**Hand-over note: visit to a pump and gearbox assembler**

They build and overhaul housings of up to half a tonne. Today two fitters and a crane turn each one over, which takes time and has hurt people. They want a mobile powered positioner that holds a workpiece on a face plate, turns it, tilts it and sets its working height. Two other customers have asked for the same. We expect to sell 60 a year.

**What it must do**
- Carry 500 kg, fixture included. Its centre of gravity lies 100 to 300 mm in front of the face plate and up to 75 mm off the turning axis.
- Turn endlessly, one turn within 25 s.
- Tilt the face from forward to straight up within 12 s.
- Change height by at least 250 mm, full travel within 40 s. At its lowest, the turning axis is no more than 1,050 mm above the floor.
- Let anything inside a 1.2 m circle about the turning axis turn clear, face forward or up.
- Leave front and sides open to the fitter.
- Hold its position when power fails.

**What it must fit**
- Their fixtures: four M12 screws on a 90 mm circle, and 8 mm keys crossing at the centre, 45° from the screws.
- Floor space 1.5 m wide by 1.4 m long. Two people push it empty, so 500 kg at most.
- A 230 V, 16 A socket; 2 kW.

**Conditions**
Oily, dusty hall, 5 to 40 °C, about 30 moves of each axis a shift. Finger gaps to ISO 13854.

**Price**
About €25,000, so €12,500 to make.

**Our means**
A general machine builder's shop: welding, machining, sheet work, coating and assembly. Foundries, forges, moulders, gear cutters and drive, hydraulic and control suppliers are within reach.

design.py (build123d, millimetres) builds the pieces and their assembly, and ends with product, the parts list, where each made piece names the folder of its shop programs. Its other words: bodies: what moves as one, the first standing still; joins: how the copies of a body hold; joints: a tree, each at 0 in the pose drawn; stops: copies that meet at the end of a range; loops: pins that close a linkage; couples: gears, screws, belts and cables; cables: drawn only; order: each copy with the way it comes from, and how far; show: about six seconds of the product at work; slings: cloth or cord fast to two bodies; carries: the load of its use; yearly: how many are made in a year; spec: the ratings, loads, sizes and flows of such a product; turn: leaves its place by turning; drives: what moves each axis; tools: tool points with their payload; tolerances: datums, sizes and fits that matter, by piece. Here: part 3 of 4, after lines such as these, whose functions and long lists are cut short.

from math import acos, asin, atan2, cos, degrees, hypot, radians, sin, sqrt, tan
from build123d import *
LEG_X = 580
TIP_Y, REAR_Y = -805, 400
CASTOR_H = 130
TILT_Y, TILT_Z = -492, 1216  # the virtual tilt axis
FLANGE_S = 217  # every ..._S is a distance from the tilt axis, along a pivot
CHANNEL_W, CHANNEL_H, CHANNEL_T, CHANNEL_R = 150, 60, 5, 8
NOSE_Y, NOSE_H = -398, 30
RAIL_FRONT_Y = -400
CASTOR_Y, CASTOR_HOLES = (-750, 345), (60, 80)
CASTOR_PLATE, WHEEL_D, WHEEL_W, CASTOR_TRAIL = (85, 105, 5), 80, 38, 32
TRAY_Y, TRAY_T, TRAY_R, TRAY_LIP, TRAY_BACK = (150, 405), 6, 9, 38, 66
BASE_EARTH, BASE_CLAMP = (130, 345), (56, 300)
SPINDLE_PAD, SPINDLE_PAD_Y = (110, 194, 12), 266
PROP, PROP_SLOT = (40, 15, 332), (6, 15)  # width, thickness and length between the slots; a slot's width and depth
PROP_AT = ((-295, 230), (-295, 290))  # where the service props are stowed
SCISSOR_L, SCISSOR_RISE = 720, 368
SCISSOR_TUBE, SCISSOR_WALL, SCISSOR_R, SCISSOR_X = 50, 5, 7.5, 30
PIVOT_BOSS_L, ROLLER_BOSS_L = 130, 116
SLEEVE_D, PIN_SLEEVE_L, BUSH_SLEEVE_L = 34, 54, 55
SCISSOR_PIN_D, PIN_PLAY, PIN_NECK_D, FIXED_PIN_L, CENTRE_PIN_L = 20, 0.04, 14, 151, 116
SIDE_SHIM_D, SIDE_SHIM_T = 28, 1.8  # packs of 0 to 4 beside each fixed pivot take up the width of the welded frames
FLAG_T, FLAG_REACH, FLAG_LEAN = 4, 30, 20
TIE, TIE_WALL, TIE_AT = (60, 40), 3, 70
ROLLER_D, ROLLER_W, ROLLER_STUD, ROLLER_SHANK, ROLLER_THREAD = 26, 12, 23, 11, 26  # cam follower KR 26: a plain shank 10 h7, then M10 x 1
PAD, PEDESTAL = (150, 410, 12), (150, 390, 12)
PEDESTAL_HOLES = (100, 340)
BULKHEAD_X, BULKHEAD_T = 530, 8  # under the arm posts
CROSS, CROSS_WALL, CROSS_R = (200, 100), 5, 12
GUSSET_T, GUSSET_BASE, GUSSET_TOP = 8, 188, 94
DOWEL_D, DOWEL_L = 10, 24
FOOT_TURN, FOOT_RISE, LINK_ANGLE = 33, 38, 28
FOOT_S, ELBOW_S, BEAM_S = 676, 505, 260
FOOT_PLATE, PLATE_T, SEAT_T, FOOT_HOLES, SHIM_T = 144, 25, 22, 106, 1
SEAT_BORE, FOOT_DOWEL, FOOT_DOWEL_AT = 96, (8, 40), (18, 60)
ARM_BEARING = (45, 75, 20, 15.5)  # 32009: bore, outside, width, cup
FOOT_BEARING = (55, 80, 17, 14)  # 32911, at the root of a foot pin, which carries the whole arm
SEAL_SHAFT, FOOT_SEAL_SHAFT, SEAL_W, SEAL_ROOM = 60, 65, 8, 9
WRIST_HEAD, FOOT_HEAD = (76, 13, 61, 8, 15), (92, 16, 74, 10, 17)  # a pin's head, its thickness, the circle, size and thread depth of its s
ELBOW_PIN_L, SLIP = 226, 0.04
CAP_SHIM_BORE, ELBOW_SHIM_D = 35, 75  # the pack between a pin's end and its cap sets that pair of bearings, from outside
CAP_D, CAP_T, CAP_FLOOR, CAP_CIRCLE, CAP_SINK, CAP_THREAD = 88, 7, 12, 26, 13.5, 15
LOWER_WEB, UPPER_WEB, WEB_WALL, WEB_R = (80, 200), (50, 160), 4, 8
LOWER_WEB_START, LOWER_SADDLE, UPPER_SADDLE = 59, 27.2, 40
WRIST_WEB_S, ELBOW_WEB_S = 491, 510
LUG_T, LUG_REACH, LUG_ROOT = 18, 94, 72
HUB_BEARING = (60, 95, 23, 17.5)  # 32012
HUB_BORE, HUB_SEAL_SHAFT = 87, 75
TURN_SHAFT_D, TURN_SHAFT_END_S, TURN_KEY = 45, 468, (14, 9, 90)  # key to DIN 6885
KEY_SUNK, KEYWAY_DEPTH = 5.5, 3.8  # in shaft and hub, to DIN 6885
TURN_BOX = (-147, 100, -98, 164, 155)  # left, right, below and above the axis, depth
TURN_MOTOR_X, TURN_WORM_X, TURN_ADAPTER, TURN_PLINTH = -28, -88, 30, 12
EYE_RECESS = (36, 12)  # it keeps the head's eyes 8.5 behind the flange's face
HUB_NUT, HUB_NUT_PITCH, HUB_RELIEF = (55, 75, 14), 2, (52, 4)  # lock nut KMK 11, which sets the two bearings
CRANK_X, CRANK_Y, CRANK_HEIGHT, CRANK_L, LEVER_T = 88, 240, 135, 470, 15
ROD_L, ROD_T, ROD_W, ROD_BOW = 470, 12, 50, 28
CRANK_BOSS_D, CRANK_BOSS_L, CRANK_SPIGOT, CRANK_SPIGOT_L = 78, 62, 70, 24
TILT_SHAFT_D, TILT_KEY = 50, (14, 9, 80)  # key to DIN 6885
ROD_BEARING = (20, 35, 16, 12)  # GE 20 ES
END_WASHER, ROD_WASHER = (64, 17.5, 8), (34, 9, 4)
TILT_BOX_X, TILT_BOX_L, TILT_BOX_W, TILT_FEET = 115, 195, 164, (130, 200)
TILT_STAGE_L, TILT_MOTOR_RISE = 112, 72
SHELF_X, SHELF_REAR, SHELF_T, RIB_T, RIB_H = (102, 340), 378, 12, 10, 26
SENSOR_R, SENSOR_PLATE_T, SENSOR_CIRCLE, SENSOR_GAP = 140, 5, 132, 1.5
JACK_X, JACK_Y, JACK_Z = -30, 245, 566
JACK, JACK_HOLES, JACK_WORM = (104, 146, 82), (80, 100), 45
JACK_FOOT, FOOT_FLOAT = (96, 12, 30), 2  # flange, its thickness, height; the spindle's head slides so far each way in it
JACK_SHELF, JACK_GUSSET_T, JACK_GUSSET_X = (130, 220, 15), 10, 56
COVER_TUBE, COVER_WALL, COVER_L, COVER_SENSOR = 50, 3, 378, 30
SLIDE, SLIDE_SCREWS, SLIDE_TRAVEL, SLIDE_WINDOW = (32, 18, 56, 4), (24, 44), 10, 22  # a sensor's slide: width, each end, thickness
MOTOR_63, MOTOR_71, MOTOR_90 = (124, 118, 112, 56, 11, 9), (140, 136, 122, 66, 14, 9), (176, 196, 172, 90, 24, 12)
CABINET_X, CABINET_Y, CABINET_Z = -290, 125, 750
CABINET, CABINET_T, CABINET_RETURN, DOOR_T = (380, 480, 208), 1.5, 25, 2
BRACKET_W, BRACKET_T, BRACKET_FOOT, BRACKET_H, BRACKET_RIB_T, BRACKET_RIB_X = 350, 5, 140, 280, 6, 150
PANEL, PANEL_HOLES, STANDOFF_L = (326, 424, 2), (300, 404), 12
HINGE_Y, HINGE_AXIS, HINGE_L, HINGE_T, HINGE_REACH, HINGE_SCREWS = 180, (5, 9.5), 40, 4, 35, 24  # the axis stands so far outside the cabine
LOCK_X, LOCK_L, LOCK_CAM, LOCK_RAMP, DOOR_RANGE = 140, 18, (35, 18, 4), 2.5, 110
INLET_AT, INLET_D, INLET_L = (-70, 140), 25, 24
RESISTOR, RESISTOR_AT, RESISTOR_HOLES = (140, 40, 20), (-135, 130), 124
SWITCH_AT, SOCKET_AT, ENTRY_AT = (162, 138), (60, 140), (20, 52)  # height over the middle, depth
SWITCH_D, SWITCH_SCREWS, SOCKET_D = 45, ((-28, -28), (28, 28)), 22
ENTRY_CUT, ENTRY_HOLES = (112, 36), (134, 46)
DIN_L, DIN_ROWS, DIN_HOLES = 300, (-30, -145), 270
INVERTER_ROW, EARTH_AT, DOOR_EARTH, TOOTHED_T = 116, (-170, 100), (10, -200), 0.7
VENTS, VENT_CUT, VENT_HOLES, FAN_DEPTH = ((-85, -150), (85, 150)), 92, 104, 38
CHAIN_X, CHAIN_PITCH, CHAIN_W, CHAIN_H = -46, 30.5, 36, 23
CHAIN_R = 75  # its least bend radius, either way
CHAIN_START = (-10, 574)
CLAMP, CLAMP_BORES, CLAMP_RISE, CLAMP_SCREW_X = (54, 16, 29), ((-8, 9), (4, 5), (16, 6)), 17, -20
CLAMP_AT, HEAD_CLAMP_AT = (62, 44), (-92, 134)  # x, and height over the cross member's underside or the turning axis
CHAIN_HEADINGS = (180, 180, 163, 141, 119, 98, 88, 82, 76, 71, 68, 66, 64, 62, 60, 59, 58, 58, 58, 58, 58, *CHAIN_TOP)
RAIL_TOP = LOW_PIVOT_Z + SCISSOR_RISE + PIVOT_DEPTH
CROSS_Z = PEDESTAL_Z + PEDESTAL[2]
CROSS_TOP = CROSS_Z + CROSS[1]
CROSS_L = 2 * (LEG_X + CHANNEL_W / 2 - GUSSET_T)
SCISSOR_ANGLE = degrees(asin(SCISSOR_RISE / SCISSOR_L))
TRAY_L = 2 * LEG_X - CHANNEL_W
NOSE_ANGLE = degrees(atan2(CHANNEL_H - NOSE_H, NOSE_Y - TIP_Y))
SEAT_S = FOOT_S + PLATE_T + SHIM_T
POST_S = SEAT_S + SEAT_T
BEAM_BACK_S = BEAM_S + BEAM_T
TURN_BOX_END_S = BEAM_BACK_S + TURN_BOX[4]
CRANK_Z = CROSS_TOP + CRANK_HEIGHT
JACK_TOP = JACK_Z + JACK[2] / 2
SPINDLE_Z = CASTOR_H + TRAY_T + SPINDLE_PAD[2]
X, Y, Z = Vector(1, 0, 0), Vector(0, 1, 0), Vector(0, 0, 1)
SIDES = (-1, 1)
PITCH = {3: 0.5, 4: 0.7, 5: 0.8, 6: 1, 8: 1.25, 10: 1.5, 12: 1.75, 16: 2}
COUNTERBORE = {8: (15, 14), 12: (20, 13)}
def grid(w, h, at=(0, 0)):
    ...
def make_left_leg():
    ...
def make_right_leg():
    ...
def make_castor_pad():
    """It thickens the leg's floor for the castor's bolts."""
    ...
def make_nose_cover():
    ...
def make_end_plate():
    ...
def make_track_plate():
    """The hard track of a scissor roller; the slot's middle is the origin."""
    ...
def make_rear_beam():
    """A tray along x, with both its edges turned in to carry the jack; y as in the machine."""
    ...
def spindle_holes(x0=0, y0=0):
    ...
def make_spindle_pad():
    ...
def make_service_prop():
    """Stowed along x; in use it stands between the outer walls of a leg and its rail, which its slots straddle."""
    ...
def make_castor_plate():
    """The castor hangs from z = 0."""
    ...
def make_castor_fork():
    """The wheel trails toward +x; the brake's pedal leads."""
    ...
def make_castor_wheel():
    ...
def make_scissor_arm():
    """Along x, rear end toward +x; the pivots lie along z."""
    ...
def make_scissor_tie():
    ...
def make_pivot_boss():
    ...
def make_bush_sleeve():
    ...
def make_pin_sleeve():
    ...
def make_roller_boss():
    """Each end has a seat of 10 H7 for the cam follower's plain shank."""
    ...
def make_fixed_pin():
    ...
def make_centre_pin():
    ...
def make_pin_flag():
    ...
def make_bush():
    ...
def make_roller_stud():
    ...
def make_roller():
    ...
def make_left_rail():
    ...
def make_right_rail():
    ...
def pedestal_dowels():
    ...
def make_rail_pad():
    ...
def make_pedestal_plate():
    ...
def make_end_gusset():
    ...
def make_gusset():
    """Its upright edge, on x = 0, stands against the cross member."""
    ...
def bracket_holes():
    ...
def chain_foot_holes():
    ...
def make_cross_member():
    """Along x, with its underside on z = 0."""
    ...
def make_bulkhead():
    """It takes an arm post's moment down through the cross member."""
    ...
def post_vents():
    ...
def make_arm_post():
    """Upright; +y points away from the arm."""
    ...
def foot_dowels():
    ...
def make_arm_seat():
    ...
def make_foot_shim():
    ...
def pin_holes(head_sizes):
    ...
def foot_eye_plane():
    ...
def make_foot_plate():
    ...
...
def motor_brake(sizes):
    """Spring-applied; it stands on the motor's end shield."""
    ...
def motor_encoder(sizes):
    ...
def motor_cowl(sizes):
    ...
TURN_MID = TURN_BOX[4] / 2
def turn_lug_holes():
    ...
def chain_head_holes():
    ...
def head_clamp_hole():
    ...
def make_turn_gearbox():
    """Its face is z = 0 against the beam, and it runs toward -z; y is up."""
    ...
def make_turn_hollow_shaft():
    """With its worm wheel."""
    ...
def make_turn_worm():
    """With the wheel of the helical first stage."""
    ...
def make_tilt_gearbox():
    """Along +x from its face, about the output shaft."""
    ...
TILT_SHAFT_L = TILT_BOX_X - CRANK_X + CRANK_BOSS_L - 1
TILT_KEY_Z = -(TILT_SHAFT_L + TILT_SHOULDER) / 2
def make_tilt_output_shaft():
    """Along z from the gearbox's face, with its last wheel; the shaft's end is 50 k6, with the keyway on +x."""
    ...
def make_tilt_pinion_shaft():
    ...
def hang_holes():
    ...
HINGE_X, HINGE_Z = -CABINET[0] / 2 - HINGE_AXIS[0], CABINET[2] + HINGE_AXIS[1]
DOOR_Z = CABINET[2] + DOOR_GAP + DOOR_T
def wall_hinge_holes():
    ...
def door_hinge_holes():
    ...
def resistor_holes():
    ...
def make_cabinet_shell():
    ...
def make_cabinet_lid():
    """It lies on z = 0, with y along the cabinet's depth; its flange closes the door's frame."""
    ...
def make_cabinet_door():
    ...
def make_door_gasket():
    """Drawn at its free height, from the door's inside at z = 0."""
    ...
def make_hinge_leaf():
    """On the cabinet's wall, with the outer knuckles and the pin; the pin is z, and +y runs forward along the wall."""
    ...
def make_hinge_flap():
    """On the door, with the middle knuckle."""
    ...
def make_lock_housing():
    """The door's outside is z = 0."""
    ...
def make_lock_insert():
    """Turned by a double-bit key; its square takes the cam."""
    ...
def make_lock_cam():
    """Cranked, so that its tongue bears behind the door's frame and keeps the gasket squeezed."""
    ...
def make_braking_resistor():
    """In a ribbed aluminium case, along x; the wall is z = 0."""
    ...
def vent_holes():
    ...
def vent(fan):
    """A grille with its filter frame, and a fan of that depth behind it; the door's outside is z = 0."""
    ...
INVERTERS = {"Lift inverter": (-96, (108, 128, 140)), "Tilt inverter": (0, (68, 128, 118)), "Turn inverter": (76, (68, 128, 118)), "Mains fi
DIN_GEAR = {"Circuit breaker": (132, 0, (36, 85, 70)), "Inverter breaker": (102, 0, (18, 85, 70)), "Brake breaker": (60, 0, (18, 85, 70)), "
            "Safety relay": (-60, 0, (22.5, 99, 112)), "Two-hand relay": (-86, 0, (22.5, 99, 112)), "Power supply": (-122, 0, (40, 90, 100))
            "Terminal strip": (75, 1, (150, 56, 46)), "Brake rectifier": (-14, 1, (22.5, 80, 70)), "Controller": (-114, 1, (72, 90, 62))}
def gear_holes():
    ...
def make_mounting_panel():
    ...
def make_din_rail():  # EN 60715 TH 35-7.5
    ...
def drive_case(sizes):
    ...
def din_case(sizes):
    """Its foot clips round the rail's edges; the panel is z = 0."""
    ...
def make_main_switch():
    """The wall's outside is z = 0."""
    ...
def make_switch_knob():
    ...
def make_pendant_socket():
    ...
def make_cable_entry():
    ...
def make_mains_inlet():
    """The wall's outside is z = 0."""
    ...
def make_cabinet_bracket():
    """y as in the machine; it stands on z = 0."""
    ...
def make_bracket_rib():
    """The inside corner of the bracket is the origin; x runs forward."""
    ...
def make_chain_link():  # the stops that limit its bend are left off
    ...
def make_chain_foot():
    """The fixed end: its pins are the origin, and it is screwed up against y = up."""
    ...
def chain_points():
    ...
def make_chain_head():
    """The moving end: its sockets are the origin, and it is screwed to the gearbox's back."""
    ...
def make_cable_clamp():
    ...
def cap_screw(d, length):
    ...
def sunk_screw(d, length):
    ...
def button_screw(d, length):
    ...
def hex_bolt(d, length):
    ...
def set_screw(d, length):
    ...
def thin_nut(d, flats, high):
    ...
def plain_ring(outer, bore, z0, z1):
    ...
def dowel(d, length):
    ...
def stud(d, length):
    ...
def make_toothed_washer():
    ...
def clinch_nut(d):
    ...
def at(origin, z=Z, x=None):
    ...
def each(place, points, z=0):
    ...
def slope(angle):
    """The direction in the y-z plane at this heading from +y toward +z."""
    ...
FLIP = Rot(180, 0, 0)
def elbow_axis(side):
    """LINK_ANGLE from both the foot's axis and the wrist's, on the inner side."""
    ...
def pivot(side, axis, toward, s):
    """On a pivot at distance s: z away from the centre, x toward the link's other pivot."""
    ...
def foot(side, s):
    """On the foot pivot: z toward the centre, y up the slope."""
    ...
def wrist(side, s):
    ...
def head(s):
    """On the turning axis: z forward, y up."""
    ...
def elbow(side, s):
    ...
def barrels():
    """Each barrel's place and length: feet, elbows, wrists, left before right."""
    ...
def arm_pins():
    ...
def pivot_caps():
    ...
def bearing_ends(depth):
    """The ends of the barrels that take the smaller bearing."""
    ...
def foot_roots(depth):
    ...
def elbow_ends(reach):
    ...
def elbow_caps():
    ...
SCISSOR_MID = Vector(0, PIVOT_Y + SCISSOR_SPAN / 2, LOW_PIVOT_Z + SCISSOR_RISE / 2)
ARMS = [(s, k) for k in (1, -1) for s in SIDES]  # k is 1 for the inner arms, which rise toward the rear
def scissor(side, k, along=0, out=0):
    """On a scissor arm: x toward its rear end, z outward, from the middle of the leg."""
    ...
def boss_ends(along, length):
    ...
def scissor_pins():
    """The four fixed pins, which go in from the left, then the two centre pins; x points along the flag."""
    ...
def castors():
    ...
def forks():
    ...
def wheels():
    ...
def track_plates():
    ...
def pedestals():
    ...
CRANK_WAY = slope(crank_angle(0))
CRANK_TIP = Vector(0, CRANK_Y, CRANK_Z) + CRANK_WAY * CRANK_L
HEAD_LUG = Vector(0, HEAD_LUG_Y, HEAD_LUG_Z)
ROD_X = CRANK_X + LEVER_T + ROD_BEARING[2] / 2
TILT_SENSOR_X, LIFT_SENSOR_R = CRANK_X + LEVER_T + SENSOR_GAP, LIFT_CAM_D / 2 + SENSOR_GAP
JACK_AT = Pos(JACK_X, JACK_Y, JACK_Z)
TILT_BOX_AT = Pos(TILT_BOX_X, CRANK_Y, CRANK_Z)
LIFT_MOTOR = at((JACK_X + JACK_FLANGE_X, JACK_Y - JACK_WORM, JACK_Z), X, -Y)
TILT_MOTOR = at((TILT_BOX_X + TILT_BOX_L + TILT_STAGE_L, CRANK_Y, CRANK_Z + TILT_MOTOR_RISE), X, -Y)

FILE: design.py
TURN_MOTOR = Pos(TURN_MOTOR_X, TILT_Y + BEAM_BACK_S + TURN_MID, TILT_Z + TURN_BOX[3] + TURN_ADAPTER + TURN_PLINTH)
TURN_WORM = Pos(TURN_WORM_X, TILT_Y + BEAM_BACK_S + TURN_MID, TILT_Z)
TILT_PINION = at((TILT_BOX_X, CRANK_Y, CRANK_Z + 84), X)
JACK_WORM_AT = at((JACK_X, JACK_Y - JACK_WORM, JACK_Z), X)
SENSOR_PLATE = at((TILT_BOX_X - SENSOR_PLATE_T, CRANK_Y, CRANK_Z), X)
CABINET_AT = at((CABINET_X, CABINET_Y, CABINET_Z), Y, -X)
PANEL_AT = CABINET_AT * Pos(0, 0, STANDOFF_L + PANEL[2])
SWITCH = CABINET_AT * at((CABINET[0] / 2, *SWITCH_AT), X)
SOCKET = CABINET_AT * at((CABINET[0] / 2, *SOCKET_AT), X)
EARTH = CABINET_AT * at((CABINET[0] / 2, *EARTH_AT), -X)
ENTRY = CABINET_AT * at((-CABINET[0] / 2, *ENTRY_AT), -X)
DOOR_AT = CABINET_AT * Pos(0, 0, DOOR_Z)
HINGES = [CABINET_AT * at((HINGE_X, y, HINGE_Z), Y, X) for y in (-HINGE_Y, HINGE_Y)]
LOCK = DOOR_AT * Pos(LOCK_X, 0)
ENTRY_WALL = CABINET_AT * at((-CABINET[0] / 2, 0, 0), X)
RESISTOR_PLACE = ENTRY_WALL * Pos(*RESISTOR_AT, CABINET_T)
DOOR_EARTH_AT = DOOR_AT * Pos(*DOOR_EARTH) * FLIP
BASE_EARTH_AT = Pos(*BASE_EARTH, CASTOR_H + TRAY_T)
CLAMPS = [at((CLAMP_AT[0], CROSS[0] / 2, CROSS_Z + CLAMP_AT[1]), Y), at((HEAD_CLAMP_AT[0], TILT_Y + TURN_BOX_END_S, TILT_Z + HEAD_CLAMP_AT[1]), Y, -X),
          Pos(*BASE_CLAMP, CASTOR_H + TRAY_T)]
INLET = CABINET_AT * at((CABINET[0] / 2, *INLET_AT), X)


def crank(x):
    return at((x, CRANK_Y, CRANK_Z), X, CRANK_WAY)


def rod_ends(x, way=1):
    return [at(p + X * x, X * way) for p in (CRANK_TIP, HEAD_LUG)]


def limit_sensors():
    """Two at the crank's ends of travel, two at the spindle's."""
    tilt = each(at((TILT_SENSOR_X, CRANK_Y, CRANK_Z), X), sensor_places())
    return tilt + [at((JACK_X, JACK_Y + LIFT_SENSOR_R, JACK_TOP + JACK_SHELF[2] + z), Y) for z in cover_sensors()]


def sensor_slides():
    return [at((JACK_X, JACK_Y + COVER_TUBE / 2, JACK_TOP + JACK_SHELF[2] + z), Y, Z * way) for z, way in zip(cover_sensors(), (1, -1))]


def slide_screws(z):
    return [q for p in sensor_slides() for q in each(p, [(x, 0) for x in SLIDE_SCREWS], z)]


def hinge_fixings():
    """Each screw hole of the hinges, on the sheet's outside, with the sheet's thickness."""
    return [(p * FLIP, CABINET_T) for p in each(ENTRY_WALL, wall_hinge_holes())] + [(p, DOOR_T) for p in each(DOOR_AT, door_hinge_holes())]


def din_places(name, count=1):
    x, row, sizes = DIN_GEAR[name]
    return [PANEL_AT * Pos(x - k * (sizes[0] + 3), DIN_ROWS[row]) for k in range(count)]


def fittings():
    """Each screw hole of the switch, the entry plate and the vents, on the sheet's outside; with the fitting's thickness and the sheet's."""
    rows = ((SWITCH, SWITCH_SCREWS, 4, CABINET_T), (ENTRY, grid(*ENTRY_HOLES), 6, CABINET_T), (DOOR_AT, vent_holes(), 6, DOOR_T))
    return [(p, over, under) for place, points, over, under in rows for p in each(place, points)]


def chain_links():
    return [at((CHAIN_X, *p), X, slope(a)) for p, a in zip(chain_points(), CHAIN_HEADINGS)]


def chain_bends():
    """How far each link is turned from the one before it; the first lies in line with the foot."""
    return [b - a for a, b in zip((CHAIN_HEADINGS[0], *CHAIN_HEADINGS), CHAIN_HEADINGS)]


def copies(piece, places):
    return [place * piece for place in places]


if __name__ == "__main__":
    end_plate, scissor_arm, bush = make_end_plate(), make_scissor_arm(), make_bush()
    assembly = Compound(children=[
        # Base
        Pos(-LEG_X, 0, CASTOR_H) * make_left_leg(),  # Left leg-1
        Pos(LEG_X, 0, CASTOR_H) * make_right_leg(),  # Right leg-1
        *copies(make_nose_cover(), [Pos(s * LEG_X, TIP_Y, CASTOR_H + NOSE_H) * Rot(NOSE_ANGLE, 0, 0) * Pos(0, 0, -CHANNEL_T) for s in SIDES]),  # Nose cover
        *copies(end_plate, [at((s * LEG_X, REAR_Y + CHANNEL_T, CASTOR_H), -Y) for s in SIDES]),  # End plate
        *copies(end_plate, [at((s * LEG_X, y, RAIL_TOP), Y) for s in SIDES for y in (RAIL_FRONT_Y - CHANNEL_T, REAR_Y)]),  # End plate
        *copies(make_track_plate(), track_plates()),  # Track plate
        Pos(0, 0, CASTOR_H) * make_rear_beam(),  # Rear beam-1
        Pos(JACK_X, SPINDLE_PAD_Y, CASTOR_H + TRAY_T) * make_spindle_pad(),  # Spindle pad-1
        *copies(make_service_prop(), each(Pos(0, 0, CASTOR_H + TRAY_T), PROP_AT)),  # Service prop
        *copies(button_screw(6, 20), each(Pos(0, 0, CASTOR_H + TRAY_T), PROP_AT, PROP[1])),  # Prop screw
        *copies(make_castor_pad(), [p * Pos(0, 0, CHANNEL_T) for p in castors()]),  # Castor pad
        *copies(make_castor_plate(), castors()),  # Castor plate
        *copies(make_castor_fork(), forks()),  # Castor fork
        *copies(make_castor_wheel(), wheels()),  # Castor wheel
        *copies(hex_bolt(8, 16), [q * FLIP for p in castors() for q in each(p, grid(*CASTOR_HOLES), -CASTOR_PLATE[2])]),  # Castor bolt
        # Scissors
        *copies(scissor_arm, [scissor(s, k, 0, -k * SCISSOR_X) for s, k in ARMS]),  # Scissor arm
        at(SCISSOR_MID + slope(SCISSOR_ANGLE) * TIE_AT, X, slope(SCISSOR_ANGLE)) * make_scissor_tie(),  # Scissor tie-1
        *copies(make_pivot_boss(), [scissor(s, k, -SCISSOR_L / 2, -PIVOT_BOSS_L / 2) for s, k in ARMS]),  # Pivot boss
        *copies(make_roller_boss(), [scissor(s, k, SCISSOR_L / 2, -ROLLER_BOSS_L / 2) for s, k in ARMS]),  # Roller boss
        *copies(make_bush_sleeve(), [scissor(s, 1, 0, -SCISSOR_X - BUSH_SLEEVE_L / 2) for s in SIDES]),  # Bush sleeve
        *copies(make_pin_sleeve(), [scissor(s, -1, 0, SCISSOR_X + SCISSOR_TUBE / 2 - PIN_SLEEVE_L) for s in SIDES]),  # Pin sleeve
        *copies(bush, boss_ends(-SCISSOR_L / 2, PIVOT_BOSS_L)),  # Bush
        *copies(bush, [scissor(s, 1, 0, -SCISSOR_X) * turn * Pos(0, 0, BUSH_SLEEVE_L / 2) for s in SIDES for turn in (Rot(0, 0, 0), FLIP)]),  # Bush
        *copies(plain_ring(SIDE_SHIM_D, SCISSOR_PIN_D, 0, SIDE_SHIM_T), boss_ends(-SCISSOR_L / 2, CHANNEL_W - 2 * (CHANNEL_T + SIDE_SHIM_T))),  # Side shim
        *copies(make_roller_stud(), boss_ends(SCISSOR_L / 2, ROLLER_BOSS_L)),  # Roller stud
        *copies(make_roller(), boss_ends(SCISSOR_L / 2, ROLLER_BOSS_L)),  # Roller
        *copies(make_fixed_pin(), scissor_pins()[:4]),  # Fixed pin
        *copies(make_centre_pin(), scissor_pins()[4:]),  # Centre pin
        *copies(make_pin_flag(), [p * Pos(0, 0, -FLAG_T) for p in scissor_pins()]),  # Pin flag
        *copies(button_screw(5, 10), [p * Pos(FLAG_REACH, 0, -FLAG_T) * FLIP for p in scissor_pins()]),  # Flag screw
        # Rails and cross member
        Pos(-LEG_X, 0, RAIL_TOP) * make_left_rail(),  # Left rail-1
        Pos(LEG_X, 0, RAIL_TOP) * make_right_rail(),  # Right rail-1
        *copies(make_rail_pad(), [Pos(s * LEG_X, 0, RAIL_TOP) for s in SIDES]),  # Rail pad
        *copies(make_pedestal_plate(), pedestals()),  # Pedestal plate
        *copies(dowel(DOWEL_D, DOWEL_L), [q for p in pedestals() for q in each(p, pedestal_dowels(), -PAD[2])]),  # Pedestal dowel
        *copies(plain_ring(24, 13, 0, 2.5), [q for p in pedestals() for q in each(p, grid(*PEDESTAL_HOLES), PEDESTAL[2])]),  # Pedestal washer
        *copies(cap_screw(12, 30), [q for p in pedestals() for q in each(p, grid(*PEDESTAL_HOLES), PEDESTAL[2] + 2.5)]),  # Pedestal screw
        Pos(0, 0, CROSS_Z) * make_cross_member(),  # Cross member-1
        *copies(make_bulkhead(), [at((s * BULKHEAD_X - BULKHEAD_T / 2, 0, CROSS_Z + CROSS[1] / 2), X) for s in SIDES]),  # Bulkhead
        *copies(make_end_gusset(), [at((s * CROSS_L / 2, 0, CROSS_Z), X * s, Y * s) for s in SIDES]),  # End gusset
        *copies(make_gusset(), [at((s * (TRAY_L + GUSSET_T) / 2 - w * GUSSET_T / 2, w * CROSS[0] / 2, CROSS_Z), X * w, Y * w) for s in SIDES for w in SIDES]),  # Gusset
        *copies(make_arm_post(), [Pos(x, y, CROSS_TOP) * Rot(0, 0, -s * FOOT_TURN) for s, (x, y) in zip(SIDES, post_vents())]),  # Arm post
        *copies(make_arm_seat(), [foot(s, POST_S) for s in SIDES]),  # Arm seat
        # Arms
        *copies(make_foot_shim(), [foot(s, SEAT_S) for s in SIDES]),  # Foot shim
        *copies(make_foot_plate(), [foot(s, FOOT_S + PLATE_T) for s in SIDES]),  # Foot plate
        *copies(cap_screw(12, 30), [q for s in SIDES for q in each(foot(s, FOOT_S + COUNTERBORE[12][1]), grid(FOOT_HOLES, FOOT_HOLES))]),  # Foot screw
        *copies(dowel(*FOOT_DOWEL), [q for s in SIDES for q in each(foot(s, FOOT_S + FOOT_DOWEL[1]), foot_dowels())]),  # Foot dowel
        *copies(make_foot_pin(), arm_pins()[:2]),  # Foot pin
        *copies(cap_screw(10, 30), [q * FLIP for p in arm_pins()[:2] for q in each(p, pin_holes(FOOT_HEAD), -PLATE_T - FOOT_HEAD[1])]),  # Foot pin screw
        *copies(make_wrist_block(), [wrist(s, BEAM_BACK_S) for s in SIDES]),  # Wrist block
        *copies(make_arm_pin(), arm_pins()[2:]),  # Arm pin
        *copies(cap_screw(8, 25), [q * FLIP for p in arm_pins()[2:] for q in each(p, pin_holes(WRIST_HEAD), -PLATE_T - WRIST_HEAD[1])]),  # Pin screw
        *copies(make_elbow_pin(), [elbow(s, ELBOW_S - ELBOW_PIN_L / 2) for s in SIDES]),  # Elbow pin
        *copies(make_foot_sleeve(), arm_pins()[:2]),  # Foot sleeve
        *copies(make_wrist_collar(), arm_pins()[2:]),  # Wrist collar
        *copies(make_foot_barrel(), [p for p, _ in barrels()[:2]]),  # Foot barrel
        *copies(make_elbow_barrel(), [p for p, _ in barrels()[2:4]]),  # Elbow barrel
        *copies(make_wrist_barrel(), [p for p, _ in barrels()[4:]]),  # Wrist barrel
        *copies(cone(FOOT_BEARING), foot_roots(SEAL_ROOM)),  # Foot bearing cone
        *copies(cup(FOOT_BEARING), foot_roots(SEAL_ROOM)),  # Foot bearing cup
        *copies(lip_seal(FOOT_SEAL_SHAFT, FOOT_BEARING[1]), foot_roots(0.5)),  # Foot seal
        *copies(cone(ARM_BEARING), bearing_ends(SEAL_ROOM)),  # Arm bearing cone
        *copies(cup(ARM_BEARING), bearing_ends(SEAL_ROOM)),  # Arm bearing cup
        *copies(lip_seal(SEAL_SHAFT, ARM_BEARING[1]), bearing_ends(0.5)),  # Arm seal
        *copies(make_lower_web(), [elbow(s, ELBOW_S) for s in SIDES]),  # Lower web
        *copies(make_web_cap(), [elbow(s, ELBOW_S) * at((LOWER_WEB_START, 0, 0), X) for s in SIDES]),  # Web cap
        *copies(make_elbow_lug(), elbow_ends(LOWER_WEB[1] / 2)),  # Elbow lug
        *copies(make_elbow_web(), [pivot(s, elbow_axis(s), Y, ELBOW_WEB_S) for s in SIDES]),  # Elbow web
        *copies(make_wrist_web(), [pivot(s, Y, elbow_axis(s), WRIST_WEB_S) for s in SIDES]),  # Wrist web
        *copies(make_pivot_cap(), pivot_caps()),  # Pivot cap
        *copies(plain_ring(ARM_BEARING[0], CAP_SHIM_BORE, -CAP_FLOOR - SHIM_T, -CAP_FLOOR), pivot_caps() + elbow_caps()),  # Cap shim
        *copies(plain_ring(ELBOW_SHIM_D, SEAL_SHAFT, 0, SHIM_T), elbow_ends(LOWER_WEB[1] / 2 + LUG_T)),  # Elbow shim
        *copies(make_elbow_cap(), elbow_caps()),  # Elbow cap
        *copies(sunk_screw(6, 25), [q for p in pivot_caps() + elbow_caps() for q in each(p, cap_holes())]),  # Cap screw
        *copies(make_lifting_eye(), [foot(s, FOOT_S + PLATE_T) * foot_eye_plane().location for s in SIDES] + each(head(BEAM_S + EYE_RECESS[1]), head_eyes())),  # Lifting eye
        # Head
        head(BEAM_BACK_S) * make_head_beam(),  # Head beam-1
        *copies(cap_screw(12, 70), each(head(BEAM_S + COUNTERBORE[12][1]), wrist_holes())),  # Wrist screw
        *copies(cap_screw(8, 60), each(head(BEAM_S + COUNTERBORE[8][1]), hub_holes())),  # Hub screw
        *copies(cone(HUB_BEARING), [head(BEAM_S + SEAL_ROOM) * FLIP, head(BEAM_BACK_S)]),  # Hub bearing cone

        *copies(cup(HUB_BEARING), [head(BEAM_S + SEAL_ROOM) * FLIP, head(BEAM_BACK_S)]),  # Hub bearing cup
        head(BEAM_BACK_S) * FLIP * make_hub_nut(),  # Hub nut-1
        head(BEAM_S + 0.5) * FLIP * lip_seal(HUB_SEAL_SHAFT, HUB_BEARING[1]),  # Hub seal-1
        head(FLANGE_S) * make_flange_shaft(),  # Flange shaft-1
        head(FLANGE_S) * at((TURN_SHAFT_D / 2 - KEY_SUNK, 0, TURN_KEY_Z), X) * key(TURN_KEY),  # Turn key-1
        head(BEAM_BACK_S) * make_turn_gearbox(),  # Turn gearbox-1
        head(BEAM_BACK_S) * make_turn_hollow_shaft(),  # Turn hollow shaft-1
        TURN_WORM * make_turn_worm(),  # Turn worm-1
        TURN_MOTOR * motor_housing(MOTOR_71),  # Turn motor-1
        TURN_MOTOR * motor_rotor(MOTOR_71, TURN_ADAPTER + TURN_PLINTH + 32, 17),  # Turn rotor-1
        TURN_MOTOR * motor_brake(MOTOR_71),  # Turn brake-1
        TURN_MOTOR * motor_encoder(MOTOR_71),  # Turn encoder-1
        TURN_MOTOR * motor_cowl(MOTOR_71),  # Turn fan cowl-1
        Pos(LUG_FOOT_X, LUG_FOOT_Y, LUG_FOOT_Z) * make_lug_foot(),  # Lug foot-1
        at(HEAD_LUG + X * CRANK_X, X) * make_head_lug(),  # Head lug-1
        *copies(cap_screw(10, 30), [p * FLIP for p in each(Pos(LUG_FOOT_X, LUG_FOOT_Y, LUG_FOOT_Z), lug_foot_holes())]),  # Lug screw
        # Tilt drive
        Pos(0, 0, CROSS_TOP - SHELF_T) * make_tilt_shelf(),  # Tilt shelf-1
        at((SHELF_X[0] - RIB_T, 0, CROSS_TOP), X) * make_stop_rib(),  # Stop rib-1
        at((SHELF_X[1], 0, CROSS_TOP), X) * make_shelf_rib(),  # Shelf rib-1
        TILT_BOX_AT * make_tilt_gearbox(),  # Tilt gearbox-1
        crank(TILT_BOX_X) * make_tilt_output_shaft(),  # Tilt output shaft-1
        TILT_PINION * make_tilt_pinion_shaft(),  # Tilt pinion shaft-1
        TILT_MOTOR * motor_housing(MOTOR_63),  # Tilt motor-1
        TILT_MOTOR * motor_rotor(MOTOR_63, TILT_BOX_L + TILT_STAGE_L - 160.5, 11),  # Tilt rotor-1
        TILT_MOTOR * motor_brake(MOTOR_63),  # Tilt brake-1
        TILT_MOTOR * motor_encoder(MOTOR_63),  # Tilt encoder-1
        TILT_MOTOR * motor_cowl(MOTOR_63),  # Tilt fan cowl-1
        *copies(plain_ring(24, 13, 0, 2.5), each(Pos(0, 0, CROSS_TOP + 14), tilt_foot_holes())),  # Gearbox washer
        *copies(cap_screw(12, 30), each(Pos(0, 0, CROSS_TOP + 14 + 2.5), tilt_foot_holes())),  # Gearbox screw
        crank(TILT_BOX_X) * at((TILT_SHAFT_D / 2 - KEY_SUNK, 0, TILT_KEY_Z), X) * key(TILT_KEY),  # Tilt key-1
        crank(CRANK_X) * make_crank(),  # Crank-1
        crank(CRANK_X - CRANK_BOSS_L) * make_crank_boss(),  # Crank boss-1
        crank(CRANK_X - CRANK_BOSS_L) * FLIP * make_end_washer(),  # End washer-1
        crank(CRANK_X - CRANK_BOSS_L - END_WASHER[2]) * FLIP * cap_screw(16, 40),  # End screw-1
        crank(CRANK_X - CRANK_BOSS_L / 2) * at((TILT_SHAFT_D / 2 - KEY_SUNK + TILT_KEY[1] + 10, 0, 0), X) * set_screw(8, 10),  # Crank set screw-1
        at(CRANK_TIP + X * (ROD_X - ROD_T / 2), X, HEAD_LUG - CRANK_TIP) * make_coupling_rod(),  # Coupling rod-1
        *copies(make_rod_race(), rod_ends(ROD_X)),  # Rod bearing race
        *copies(make_rod_ball(), rod_ends(ROD_X)),  # Rod bearing ball
        *copies(make_rod_pin(), rod_ends(ROD_X + ROD_BEARING[2] / 2, -1)),  # Rod pin
        *copies(make_rod_washer(), rod_ends(CRANK_X, -1)),  # Rod washer
        *copies(button_screw(8, 16), rod_ends(CRANK_X - ROD_WASHER[2], -1)),  # Rod screw
        SENSOR_PLATE * make_sensor_plate(),  # Sensor plate-1
        *copies(button_screw(6, 16), [p * FLIP for p in each(SENSOR_PLATE, sensor_plate_holes())]),  # Sensor plate screw
        *copies(make_limit_sensor(), limit_sensors()),  # Limit sensor
        *copies(thin_nut(12, 18, 6), [p * Pos(0, 0, z) for p, z in zip(limit_sensors(), (TILT_BOX_X - TILT_SENSOR_X,) * 2 + (COVER_TUBE / 2 + SLIDE[3] - LIFT_SENSOR_R,) * 2)]),  # Sensor nut
        # Lift drive
        Pos(JACK_X, JACK_SHELF_Y, JACK_TOP) * make_jack_shelf(),  # Jack shelf-1
        *copies(make_jack_gusset(), [at((JACK_X + s * JACK_GUSSET_X - JACK_GUSSET_T / 2, CROSS[0] / 2, JACK_TOP + JACK_SHELF[2]), X) for s in SIDES]),  # Jack gusset
        Pos(JACK_X, JACK_Y, JACK_TOP + JACK_SHELF[2]) * make_cover_tube(),  # Cover tube-1
        Pos(JACK_X, JACK_Y, JACK_TOP + JACK_SHELF[2] + COVER_L) * make_cover_cap(),  # Cover cap-1
        *copies(make_sensor_slide(), sensor_slides()),  # Sensor slide
        *copies(plain_ring(10, 5.3, 0, 1), slide_screws(SLIDE[3])),  # Slide washer
        *copies(cap_screw(5, 10), slide_screws(SLIDE[3] + 1)),  # Slide screw
        JACK_AT * make_jack_case(),  # Jack gearbox-1
        JACK_AT * make_jack_nut(),  # Jack nut-1
        JACK_WORM_AT * make_jack_worm(),  # Jack worm-1
        Pos(JACK_X, JACK_Y, SPINDLE_Z) * make_spindle(),  # Jack spindle-1
        Pos(JACK_X, JACK_Y, SPINDLE_Z) * make_jack_seat(),  # Jack seat-1
        Pos(JACK_X, JACK_Y, SPINDLE_Z) * make_jack_foot(),  # Jack foot-1
        Pos(JACK_X, JACK_Y, SPINDLE_Z) * make_bellows(),  # Bellows-1
        LIFT_MOTOR * motor_housing(MOTOR_90),  # Lift motor-1
        LIFT_MOTOR * motor_rotor(MOTOR_90, 40, MOTOR_90[4]),  # Lift rotor-1
        LIFT_MOTOR * motor_brake(MOTOR_90),  # Lift brake-1
        LIFT_MOTOR * motor_encoder(MOTOR_90),  # Lift encoder-1
        LIFT_MOTOR * motor_cowl(MOTOR_90),  # Lift fan cowl-1
        *copies(cap_screw(10, 30), each(Pos(JACK_X, JACK_Y, JACK_TOP + JACK_SHELF[2]), grid(*JACK_HOLES))),  # Jack screw
        *copies(hex_bolt(8, 30), [p * FLIP for p in each(Pos(0, 0, CASTOR_H), spindle_holes(JACK_X, JACK_Y))]),  # Spindle bolt
        # Cabinet
        Pos(CABINET_X, 0, CROSS_TOP) * make_cabinet_bracket(),  # Cabinet bracket-1
        *copies(make_bracket_rib(), [at((CABINET_X + s * BRACKET_RIB_X + BRACKET_RIB_T / 2, CABINET_Y - BRACKET_T, CROSS_TOP + BRACKET_T), -X, -Y) for s in SIDES]),  # Bracket rib
        *copies(button_screw(5, 10), each(Pos(CABINET_X, 0, CROSS_TOP + BRACKET_T), bracket_holes())),  # Bracket screw
        CABINET_AT * make_cabinet_shell(),  # Cabinet shell-1
        *copies(make_cabinet_lid(), [at((CABINET_X, CABINET_Y, CABINET_Z + s * CABINET[1] / 2), Z * -s, X * -s) for s in SIDES]),  # Cabinet lid
        DOOR_AT * Pos(0, 0, -DOOR_T) * make_cabinet_door(),  # Cabinet door-1
        DOOR_AT * Pos(0, 0, -DOOR_T) * make_door_gasket(),  # Door gasket-1
        *copies(make_hinge_leaf(), HINGES),  # Hinge leaf
        *copies(make_hinge_flap(), HINGES),  # Hinge flap
        *copies(clinch_nut(4), [p * Pos(0, 0, -sheet) * FLIP for p, sheet in hinge_fixings()]),  # Door nut
        *copies(button_screw(4, 8), [p * Pos(0, 0, HINGE_T) for p, _ in hinge_fixings()]),  # Door screw
        LOCK * make_lock_housing(),  # Lock housing-1
        LOCK * make_lock_insert(),  # Lock insert-1
        LOCK * make_lock_cam(),  # Lock cam-1
        LOCK * Pos(0, 0, -LOCK_L - LOCK_CAM[2] - 0.05) * FLIP * button_screw(5, 8),  # Lock screw-1
        *copies(clinch_nut(5), each(CABINET_AT, hang_holes(), CABINET_T)),  # Cabinet nut
        *copies(button_screw(5, 10), [p * FLIP for p in each(CABINET_AT, hang_holes(), -BRACKET_T)]),  # Cabinet screw
        *copies(plain_ring(8.7, 6, 0, STANDOFF_L), each(CABINET_AT, grid(*PANEL_HOLES))),  # Panel standoff
        CABINET_AT * Pos(0, 0, STANDOFF_L) * make_mounting_panel(),  # Mounting panel-1
        *copies(button_screw(6, 10), each(PANEL_AT, grid(*PANEL_HOLES))),  # Panel screw
        *copies(clinch_nut(4), [p * FLIP for p in each(PANEL_AT, gear_holes(), -PANEL[2])]),  # Panel nut
        *copies(make_din_rail(), [PANEL_AT * Pos(0, y) for y in DIN_ROWS]),  # DIN rail
        *copies(button_screw(4, 8), each(PANEL_AT, gear_holes()[:8], 3) + each(PANEL_AT, gear_holes()[8:], 1)),  # Gear screw
        PANEL_AT * Pos(INVERTERS["Lift inverter"][0], INVERTER_ROW) * drive_case(INVERTERS["Lift inverter"][1]),  # Lift inverter-1
        PANEL_AT * Pos(INVERTERS["Tilt inverter"][0], INVERTER_ROW) * drive_case(INVERTERS["Tilt inverter"][1]),  # Tilt inverter-1
        PANEL_AT * Pos(INVERTERS["Turn inverter"][0], INVERTER_ROW) * drive_case(INVERTERS["Turn inverter"][1]),  # Turn inverter-1
        PANEL_AT * Pos(INVERTERS["Mains filter"][0], INVERTER_ROW) * drive_case(INVERTERS["Mains filter"][1]),  # Mains filter-1
        *copies(din_case(DIN_GEAR["Circuit breaker"][2]), din_places("Circuit breaker")),  # Circuit breaker
        *copies(din_case(DIN_GEAR["Inverter breaker"][2]), din_places("Inverter breaker", 2)),  # Inverter breaker
        *copies(din_case(DIN_GEAR["Brake breaker"][2]), din_places("Brake breaker")),  # Brake breaker
        *copies(din_case(DIN_GEAR["Contactor"][2]), din_places("Contactor", 2)),  # Contactor
        *copies(din_case(DIN_GEAR["Two-hand relay"][2]), din_places("Two-hand relay")),  # Two-hand relay
        *copies(din_case(DIN_GEAR["Controller"][2]), din_places("Controller")),  # Controller
        *copies(din_case(DIN_GEAR["Safety relay"][2]), din_places("Safety relay")),  # Safety relay
        *copies(din_case(DIN_GEAR["Power supply"][2]), din_places("Power supply")),  # Power supply
        *copies(din_case(DIN_GEAR["Brake rectifier"][2]), din_places("Brake rectifier", 3)),  # Brake rectifier
        *copies(din_case(DIN_GEAR["Terminal strip"][2]), din_places("Terminal strip")),  # Terminal strip
        SWITCH * make_main_switch(),  # Main switch-1
        SWITCH * make_switch_knob(),  # Main switch knob-1
        SOCKET * make_pendant_socket(),  # Pendant socket-1
        *copies(thin_nut(SOCKET_D, 28, 4), [SOCKET * Pos(0, 0, -CABINET_T) * FLIP, LOCK * Pos(0, 0, -DOOR_T) * FLIP]),  # Socket nut
        INLET * make_mains_inlet(),  # Mains inlet-1
        INLET * Pos(0, 0, -CABINET_T) * FLIP * thin_nut(INLET_D, 30, 4),  # Inlet nut-1
        RESISTOR_PLACE * make_braking_resistor(),  # Braking resistor-1
        *copies(stud(4, 10), each(ENTRY_WALL, resistor_holes())),  # Resistor stud
        *copies(thin_nut(4, 7, 3.2), each(ENTRY_WALL, resistor_holes(), CABINET_T + 2)),  # Resistor nut
        *copies(stud(6, 16), [EARTH, DOOR_EARTH_AT]),  # Earth stud
        *copies(thin_nut(6, 10, 5.2), [EARTH * Pos(0, 0, CABINET_T + TOOTHED_T), DOOR_EARTH_AT * Pos(0, 0, DOOR_T + TOOTHED_T)]),  # Earth nut
        *copies(make_toothed_washer(), [EARTH * Pos(0, 0, CABINET_T), DOOR_EARTH_AT * Pos(0, 0, DOOR_T), BASE_EARTH_AT]),  # Toothed washer
        BASE_EARTH_AT * Pos(0, 0, TOOTHED_T) * button_screw(6, 8),  # Earth screw-1
        DOOR_AT * Pos(*VENTS[0]) * vent(FAN_DEPTH),  # Filter fan-1
        DOOR_AT * Pos(*VENTS[1]) * vent(0),  # Outlet filter-1
        ENTRY * make_cable_entry(),  # Cable entry-1
        *copies(clinch_nut(3), [p * Pos(0, 0, -sheet) * FLIP for p, _, sheet in fittings()]),  # Fitting nut
        *copies(button_screw(3, 10), [p * Pos(0, 0, t) for p, t, _ in fittings()]),  # Fitting screw
        # Cable chain
        at((CHAIN_X, *CHAIN_START), X) * make_chain_foot(),  # Chain foot-1
        *copies(make_chain_link(), chain_links()),  # Chain link
        at((CHAIN_X, *chain_points()[-1]), X) * make_chain_head(),  # Chain head-1
        *copies(cap_screw(5, 10), [p * FLIP for p in each(Pos(0, 0, CROSS_Z - 4), chain_foot_holes())]),  # Chain foot screw
        *copies(button_screw(6, 12), [p * FLIP for p in each(head(TURN_BOX_END_S + 4), chain_head_holes())]),  # Chain head screw
        *copies(make_cable_clamp(), CLAMPS),  # Cable clamp
        *copies(cap_screw(5, 35), [p * Pos(CLAMP_SCREW_X, 0, CLAMP[2]) for p in CLAMPS]),  # Clamp screw
    ])


# ================================================================ Product
GREY, MAGENTA, ZINC, BRIGHT = "#c9c7c5 paint", "#b0237a paint", "zinc steel", "steel"
S355, CRMO, SHEET = "structural steel S355", "alloy steel 42CrMo4", "steel DC01"
MADE = {
    (S355, GREY): "Left leg, Right leg, Castor pad, Nose cover, End plate, Rear beam, Spindle pad, Service prop, Scissor arm, Scissor tie, Pivot boss, Roller boss, Bush sleeve, Pin sleeve, Left rail, Right rail, "
                  "Rail pad, Pedestal plate, Cross member, Bulkhead, End gusset, Gusset, Arm post, Arm seat, Wrist block, Head beam, Lug foot, Head lug, Tilt shelf, Shelf rib, Stop rib, Crank, "
                  "Coupling rod, Sensor plate, Jack shelf, Jack gusset, Cover tube, Cover cap, Cabinet bracket, Bracket rib",
    (S355, MAGENTA): "Foot barrel, Elbow barrel, Wrist barrel, Lower web, Web cap, Elbow lug, Elbow web, Wrist web",
    (S355, ZINC): "Pin flag, Foot plate, Sensor slide",
    ("steel C45", ZINC): "Foot sleeve, Wrist collar, Pivot cap, Elbow cap, End washer, Rod washer",
    (CRMO, GREY): "Crank boss",
    (CRMO, BRIGHT): "Foot pin, Arm pin, Elbow pin",
    (CRMO, ZINC): "Fixed pin, Centre pin, Rod pin",
    (CRMO, "#6e6e70 steel"): "Flange shaft",
    ("wear steel 450 HB", GREY): "Track plate",
    (SHEET, GREY): "Cabinet shell, Cabinet lid, Cabinet door",
    ("stainless steel 304", "stainless steel"): "Foot shim",
    ("galvanised steel DX51D", ZINC): "Mounting panel",
}
STANDARD = {
    "Castor bolt": "ISO4017 M8x16", "Flag screw": "ISO7380 M5x10", "Pedestal dowel": "ISO2338 10x24", "Pedestal washer": "ISO7089 M12", "Pedestal screw": "ISO4762 M12x30",
    "Foot screw": "ISO4762 M12x30", "Cap screw": "ISO10642 M6x25", "Wrist screw": "ISO4762 M12x70", "Hub screw": "ISO4762 M8x60", "End screw": "ISO4762 M16x40",
    "Lug screw": "ISO4762 M10x30", "Gearbox washer": "ISO7089 M12", "Gearbox screw": "ISO4762 M12x30", "Crank set screw": "ISO4026 M8x10", "Rod screw": "ISO7380 M8x16", "Sensor plate screw": "ISO7380 M6x16",
    "Sensor nut": "ISO4035 M12x1", "Jack screw": "ISO4762 M10x30", "Spindle bolt": "ISO4017 M8x30", "Bracket screw": "ISO7380 M5x10", "Door nut": "CLINCH M4", "Door screw": "ISO7380 M4x8",
    "Cabinet nut": "CLINCH M5", "Cabinet screw": "ISO7380 M5x10", "Panel standoff": "STANDOFF M6x12", "Panel screw": "ISO7380 M6x10", "Gear screw": "ISO7380 M4x8", "Fitting screw": "ISO7380 M3x10",
    "Earth stud": "STUD M6x16", "Earth nut": "ISO4032 M6", "Chain foot screw": "ISO4762 M5x10", "Chain head screw": "ISO7380 M6x12",
    "Earth screw": "ISO7380 M6x8", "Clamp screw": "ISO4762 M5x35", "Pin screw": "ISO4762 M8x25", "Panel nut": "CLINCH M4", "Fitting nut": "CLINCH M3",
    "Foot pin screw": "ISO4762 M10x30", "Foot dowel": "ISO2338 8x40", "Slide washer": "ISO7089 M5", "Slide screw": "ISO4762 M5x10", "Lock screw": "ISO7380 M5x8",
    "Resistor stud": "STUD M4x10", "Resistor nut": "ISO4032 M4", "Prop screw": "ISO7380 M6x20",
}
LOCKED = {  # a nylon patch where the screw touches plastics or is often undone
    **dict.fromkeys(("Castor bolt", "Flag screw", "End screw", "Rod screw", "Bracket screw", "Cabinet screw", "Sensor plate screw", "Crank set screw", "Cap screw", "Pin screw",
                     "Hub screw", "Lug screw", "Gearbox screw", "Jack screw", "Spindle bolt", "Foot pin screw", "Slide screw", "Lock screw", "Door screw", "Resistor nut"), " with thread lock"),
    **dict.fromkeys(("Gear screw", "Fitting screw", "Chain foot screw", "Chain head screw", "Clamp screw", "Prop screw"), " with nylon patch"),
}


def thread(male, d, a, b, pitch=None):
    return {"male": male, "d": d, "pitch": pitch or PITCH[d], "from": list(a), "to": list(b)}


def bought(name, finish, material, grams, *threads):
    return {"bought": name, "finish": finish, "material": material, "grams": grams, **({"threads": list(threads)} if threads else {})}


def motor_parts(axis, unit, grams):
    """Stator with its housing, rotor with its fan, brake, encoder and cowl."""
    kinds = (("motor", GREY, "aluminium"), ("rotor", BRIGHT, "steel"), ("brake", "blackened steel", "steel"), ("encoder", "black plastic", "aluminium"), ("fan cowl", GREY, "steel"))
    return {f"{axis} {name}": bought(unit, finish, material, g) for (name, finish, material), g in zip(kinds, grams)}


TURN_UNIT = "helical-worm gearbox 468:1 with hollow shaft 45 and motor 0.25 kW 1400 rpm 230 V, brake 5 N m, encoder"
TILT_UNIT = "coaxial helical gearbox 840:1 with motor 0.25 kW 1400 rpm 230 V, brake 5 N m, encoder"
LIFT_UNIT = "screw jack 25 kN: worm gearbox 15:1, safety coupling 6 N m, lead screw Tr 30x6 with safety nut, end stops and floating ball foot, bellows, and motor 1.5 kW 1380 rpm 230 V, brake 16 N m, encoder"
CASTOR_UNIT, CHAIN_UNIT = "swivel castor with brake, wheel 80, 130 high, 400 kg", f"energy chain 25 x 17, pitch {CHAIN_PITCH}, bend radius {CHAIN_R}, bending both ways, with end brackets"
SWITCH_UNIT = "main switch 230 V 20 A, two poles, red and yellow"
ROLLER_UNIT = "cam follower KR 26, stud 10 h7 and M10x1, with thread lock"
HINGE_UNIT, LOCK_UNIT = "cabinet hinge 40 with stop at 110 deg", "quarter-turn cam lock for a double-bit key, with detent, M22x1.5, IP65"
GEAR = "light grey plastic"
UNITS = {
    "Castor plate": bought(CASTOR_UNIT, ZINC, "steel", 480), "Castor fork": bought(CASTOR_UNIT, ZINC, "steel", 620), "Castor wheel": bought(CASTOR_UNIT, "#3a3a3a plastic", "PA6", 250),
    "Bush": bought("flanged plain bush 20x25x20, solid bronze with graphite plugs", "bronze", "bronze", 40),
    "Roller stud": bought(ROLLER_UNIT, BRIGHT, "bearing steel", 32, thread(True, 10, (0, 0, -ROLLER_SHANK), (0, 0, -ROLLER_STUD), 1)),
    "Roller": bought(ROLLER_UNIT, BRIGHT, "bearing steel", 28),
    "Side shim": bought("pack of shim washers DIN 988 20x28, picked at assembly", BRIGHT, "steel", 4),
    "Cap shim": bought("pack of shim washers DIN 988 35x45, picked at assembly", BRIGHT, "steel", 5),
    "Elbow shim": bought("pack of shim washers DIN 988 60x75, picked at assembly", BRIGHT, "steel", 12),
    "Foot bearing cone": bought("tapered roller bearing 32911, 55x80x17", BRIGHT, "bearing steel", 180), "Foot bearing cup": bought("tapered roller bearing 32911, 55x80x17", BRIGHT, "bearing steel", 100),
    "Foot seal": bought("radial shaft seal 65x80x8 NBR", "black rubber", "rubber NBR", 19),
    "Hub nut": bought("self-locking bearing lock nut KMK 11, M55x2", "blackened steel", "steel", 210, thread(False, HUB_NUT[0], (0, 0, 0), (0, 0, HUB_NUT[2]), HUB_NUT_PITCH)),
    "Arm bearing cone": bought("tapered roller bearing 32009, 45x75x20", BRIGHT, "bearing steel", 220), "Arm bearing cup": bought("tapered roller bearing 32009, 45x75x20", BRIGHT, "bearing steel", 120),
    "Hub bearing cone": bought("tapered roller bearing 32012, 60x95x23", BRIGHT, "bearing steel", 390), "Hub bearing cup": bought("tapered roller bearing 32012, 60x95x23", BRIGHT, "bearing steel", 200),
    "Arm seal": bought("radial shaft seal 60x75x8 NBR", "black rubber", "rubber NBR", 18), "Hub seal": bought("radial shaft seal 75x95x8 NBR", "black rubber", "rubber NBR", 25),
    "Rod bearing ball": bought("spherical plain bearing GE 20 ES, 20x35x16", BRIGHT, "bearing steel", 36), "Rod bearing race": bought("spherical plain bearing GE 20 ES, 20x35x16", BRIGHT, "bearing steel", 30),
    "Lifting eye": bought("lifting eye bolt M10, 400 kg", "#e0569c paint", "steel", 110, thread(True, 10, (0, 0, 0), (0, 0, -15))),
    "Turn key": bought("parallel key DIN 6885 A 14x9x90", BRIGHT, "steel", 86), "Tilt key": bought("parallel key DIN 6885 A 14x9x80", BRIGHT, "steel", 76),
    "Turn gearbox": bought(TURN_UNIT, GREY, "aluminium", 9500, *[thread(False, 8, (x, y, 0), (x, y, -16)) for x, y in hub_holes()],
                           *[thread(False, 10, (x, TURN_BOX[2], z), (x, TURN_BOX[2] + 18, z)) for x, z in turn_lug_holes()],
                           *[thread(False, 6, (x, y, -TURN_BOX[4]), (x, y, 12 - TURN_BOX[4])) for x, y in chain_head_holes()],
                           thread(False, 5, (*head_clamp_hole(), -TURN_BOX[4]), (*head_clamp_hole(), 12 - TURN_BOX[4]))),
    "Turn hollow shaft": bought(TURN_UNIT, "bronze", "steel", 5600), "Turn worm": bought(TURN_UNIT, BRIGHT, "steel", 1600),
    **motor_parts("Turn", TURN_UNIT, (3600, 1900, 900, 150, 300)),
    "Tilt gearbox": bought(TILT_UNIT, GREY, "cast iron", 21000, *[thread(False, 6, (0, y, z), (14, y, z)) for y, z in sensor_plate_holes()]),
    "Tilt output shaft": bought(TILT_UNIT, BRIGHT, "steel", 8000, thread(False, 16, (0, 0, -TILT_SHAFT_L), (0, 0, 34 - TILT_SHAFT_L))), "Tilt pinion shaft": bought(TILT_UNIT, BRIGHT, "steel", 600),
    **motor_parts("Tilt", TILT_UNIT, (3200, 1600, 900, 150, 250)),
    "Jack gearbox": bought(LIFT_UNIT, GREY, "aluminium", 3400, *[thread(False, 10, (x, y, JACK[2] / 2), (x, y, JACK[2] / 2 - 20)) for x, y in grid(*JACK_HOLES)]),
    "Jack nut": bought(LIFT_UNIT, "bronze", "bronze", 750), "Jack worm": bought(LIFT_UNIT, BRIGHT, "steel", 1000), "Jack spindle": bought(LIFT_UNIT, BRIGHT, "steel", 2900),
    "Jack seat": bought(LIFT_UNIT, "bronze", "bronze", 40), "Jack foot": bought(LIFT_UNIT, ZINC, "steel", 750, *[thread(False, 8, (x, y, 0), (x, y, JACK_FOOT[1])) for x, y in spindle_holes()]),
    "Bellows": bought(LIFT_UNIT, "black fabric", "fabric", 200),
    **motor_parts("Lift", LIFT_UNIT, (9500, 4600, 2400, 150, 550)),
    "Limit sensor": bought("inductive limit sensor M12x1, 24 V", "nickel", "brass", 25, thread(True, 12, (0, 0, 0), (0, 0, 40), 1)),
    "Mains inlet": bought("keyed flush power inlet 230 V 16 A, M25x1.5", "black plastic", "PA6", 40, thread(True, INLET_D, (0, 0, 0), (0, 0, -INLET_L), 1.5)),
    "Lift inverter": bought("frequency inverter 230 V 1.5 kW with safe torque off", "dark grey plastic", "PC-ABS V0", 1400),
    "Tilt inverter": bought("frequency inverter 230 V 0.37 kW with brake chopper and safe torque off", "dark grey plastic", "PC-ABS V0", 700),
    "Braking resistor": bought("braking resistor 200 ohm 100 W, with thermal switch", "aluminium", "aluminium", 220),
    "Turn inverter": bought("frequency inverter 230 V 0.37 kW with safe torque off", "dark grey plastic", "PC-ABS V0", 700),
    "Mains filter": bought("mains filter 230 V 16 A", "aluminium", "aluminium", 400),
    "DIN rail": bought("DIN rail TH 35-7.5, 300 long", ZINC, "steel", 100),
    "Circuit breaker": bought("circuit breaker 230 V C16 A, two poles", GEAR, "PA6 V0", 220), "Contactor": bought("contactor 230 V 18 A, coil 24 V", GEAR, "PA6 V0", 300),
    "Inverter breaker": bought("circuit breaker 230 V C6 A", GEAR, "PA6 V0", 110), "Brake breaker": bought("circuit breaker 230 V C2 A", GEAR, "PA6 V0", 110),
    "Safety relay": bought("two-channel emergency stop safety relay 24 V", "yellow plastic", "PA6 V0", 180),
    "Two-hand relay": bought("two-hand safety relay 24 V, type III C, with outputs delayed 0.3 s", "yellow plastic", "PA6 V0", 180),
    "Controller": bought("compact PLC 24 V 4 W, 12 inputs, RS-485", GEAR, "PC V0", 240), "Power supply": bought("fused power supply 230 V to 24 V 2.5 A 60 W", GEAR, "PC V0", 300),
    "Brake rectifier": bought("brake rectifier 230 V 1 A with relay", GEAR, "PA6 V0", 90), "Terminal strip": bought("terminal strip, 24 ways with earth terminals, 24 A", GEAR, "PA6 V0", 260),
    "Main switch": bought(SWITCH_UNIT, "#e0a820 plastic", "PA6 V0", 160), "Main switch knob": bought(SWITCH_UNIT, "#b3201a plastic", "PA6 V0", 30),
    "Pendant socket": bought("keyed socket for the two-hand pendant with emergency stop and six direction buttons, 19 poles 24 V, M22x1.5", "dark grey plastic", "PA6 V0", 45, thread(True, SOCKET_D, (0, 0, 0), (0, 0, -24), 1.5)),
    "Socket nut": bought("lock nut M22x1.5", "nickel", "brass", 10, thread(False, SOCKET_D, (0, 0, 0), (0, 0, 4), 1.5)),
    "Inlet nut": bought("lock nut M25x1.5", "nickel", "brass", 12, thread(False, INLET_D, (0, 0, 0), (0, 0, 4), 1.5)),
    "Door gasket": bought("self-adhesive foam gasket 6 x 5, closed-cell EPDM", "black rubber", "foam", 12),
    "Hinge leaf": bought(HINGE_UNIT, "black paint", "zinc", 50), "Hinge flap": bought(HINGE_UNIT, "black paint", "zinc", 45),
    "Lock housing": bought(LOCK_UNIT, "chrome", "zinc", 40, thread(True, SOCKET_D, (0, 0, 0), (0, 0, -LOCK_L), 1.5)),
    "Lock insert": bought(LOCK_UNIT, "chrome", "zinc", 18, thread(False, 5, (0, 0, -LOCK_L - LOCK_CAM[2]), (0, 0, 6 - LOCK_L))), "Lock cam": bought("cranked cam 35 for a quarter-turn lock", ZINC, "steel", 28),
    "Cable entry": bought("cable entry plate with 12 gripping grommets, IP54", "black plastic", "PA6", 50),
    "Filter fan": bought("filter fan 24 V 4 W, 60 m3/h, IP54", GEAR, "ABS V0", 260), "Outlet filter": bought("outlet filter with grille, IP54", GEAR, "ABS V0", 80),
    "Toothed washer": bought("toothed lock washer DIN 6798 A 6.4", ZINC, "spring steel", 0.4), "Cable clamp": bought("split cable clamp for three cables, 9, 5 and 6", "black plastic", "PA6", 18),
    "Chain link": bought(CHAIN_UNIT, "black plastic", "PA6-GF30", 9), "Chain foot": bought(CHAIN_UNIT, "black plastic", "PA6-GF30", 14), "Chain head": bought(CHAIN_UNIT, "black plastic", "PA6-GF30", 25),
}


FINE_THREADS = {
    "Sensor plate": [thread(False, 12, (x, y, 0), (x, y, SENSOR_PLATE_T), 1) for x, y in sensor_places()],
    "Sensor slide": [thread(False, 12, (0, 0, 0), (0, 0, SLIDE[3]), 1)],
    "Flange shaft": [thread(True, HUB_NUT[0], *[(0, 0, z) for z in HUB_THREAD_Z], HUB_NUT_PITCH)],
}


def n(name, *numbers):
    """Copies by their numbers; a pair is a run from the one to the other."""
    return [f"{name}-{k}" for v in numbers for k in (range(v[0], v[1] + 1) if isinstance(v, tuple) else [v])]


def one(names):
    return [f"{name}-1" for name in names.split(", ")]


def pair(name, k):
    return n(name, 2 * k - 1, 2 * k)


def four(name, k):
    return n(name, (4 * k - 3, 4 * k))
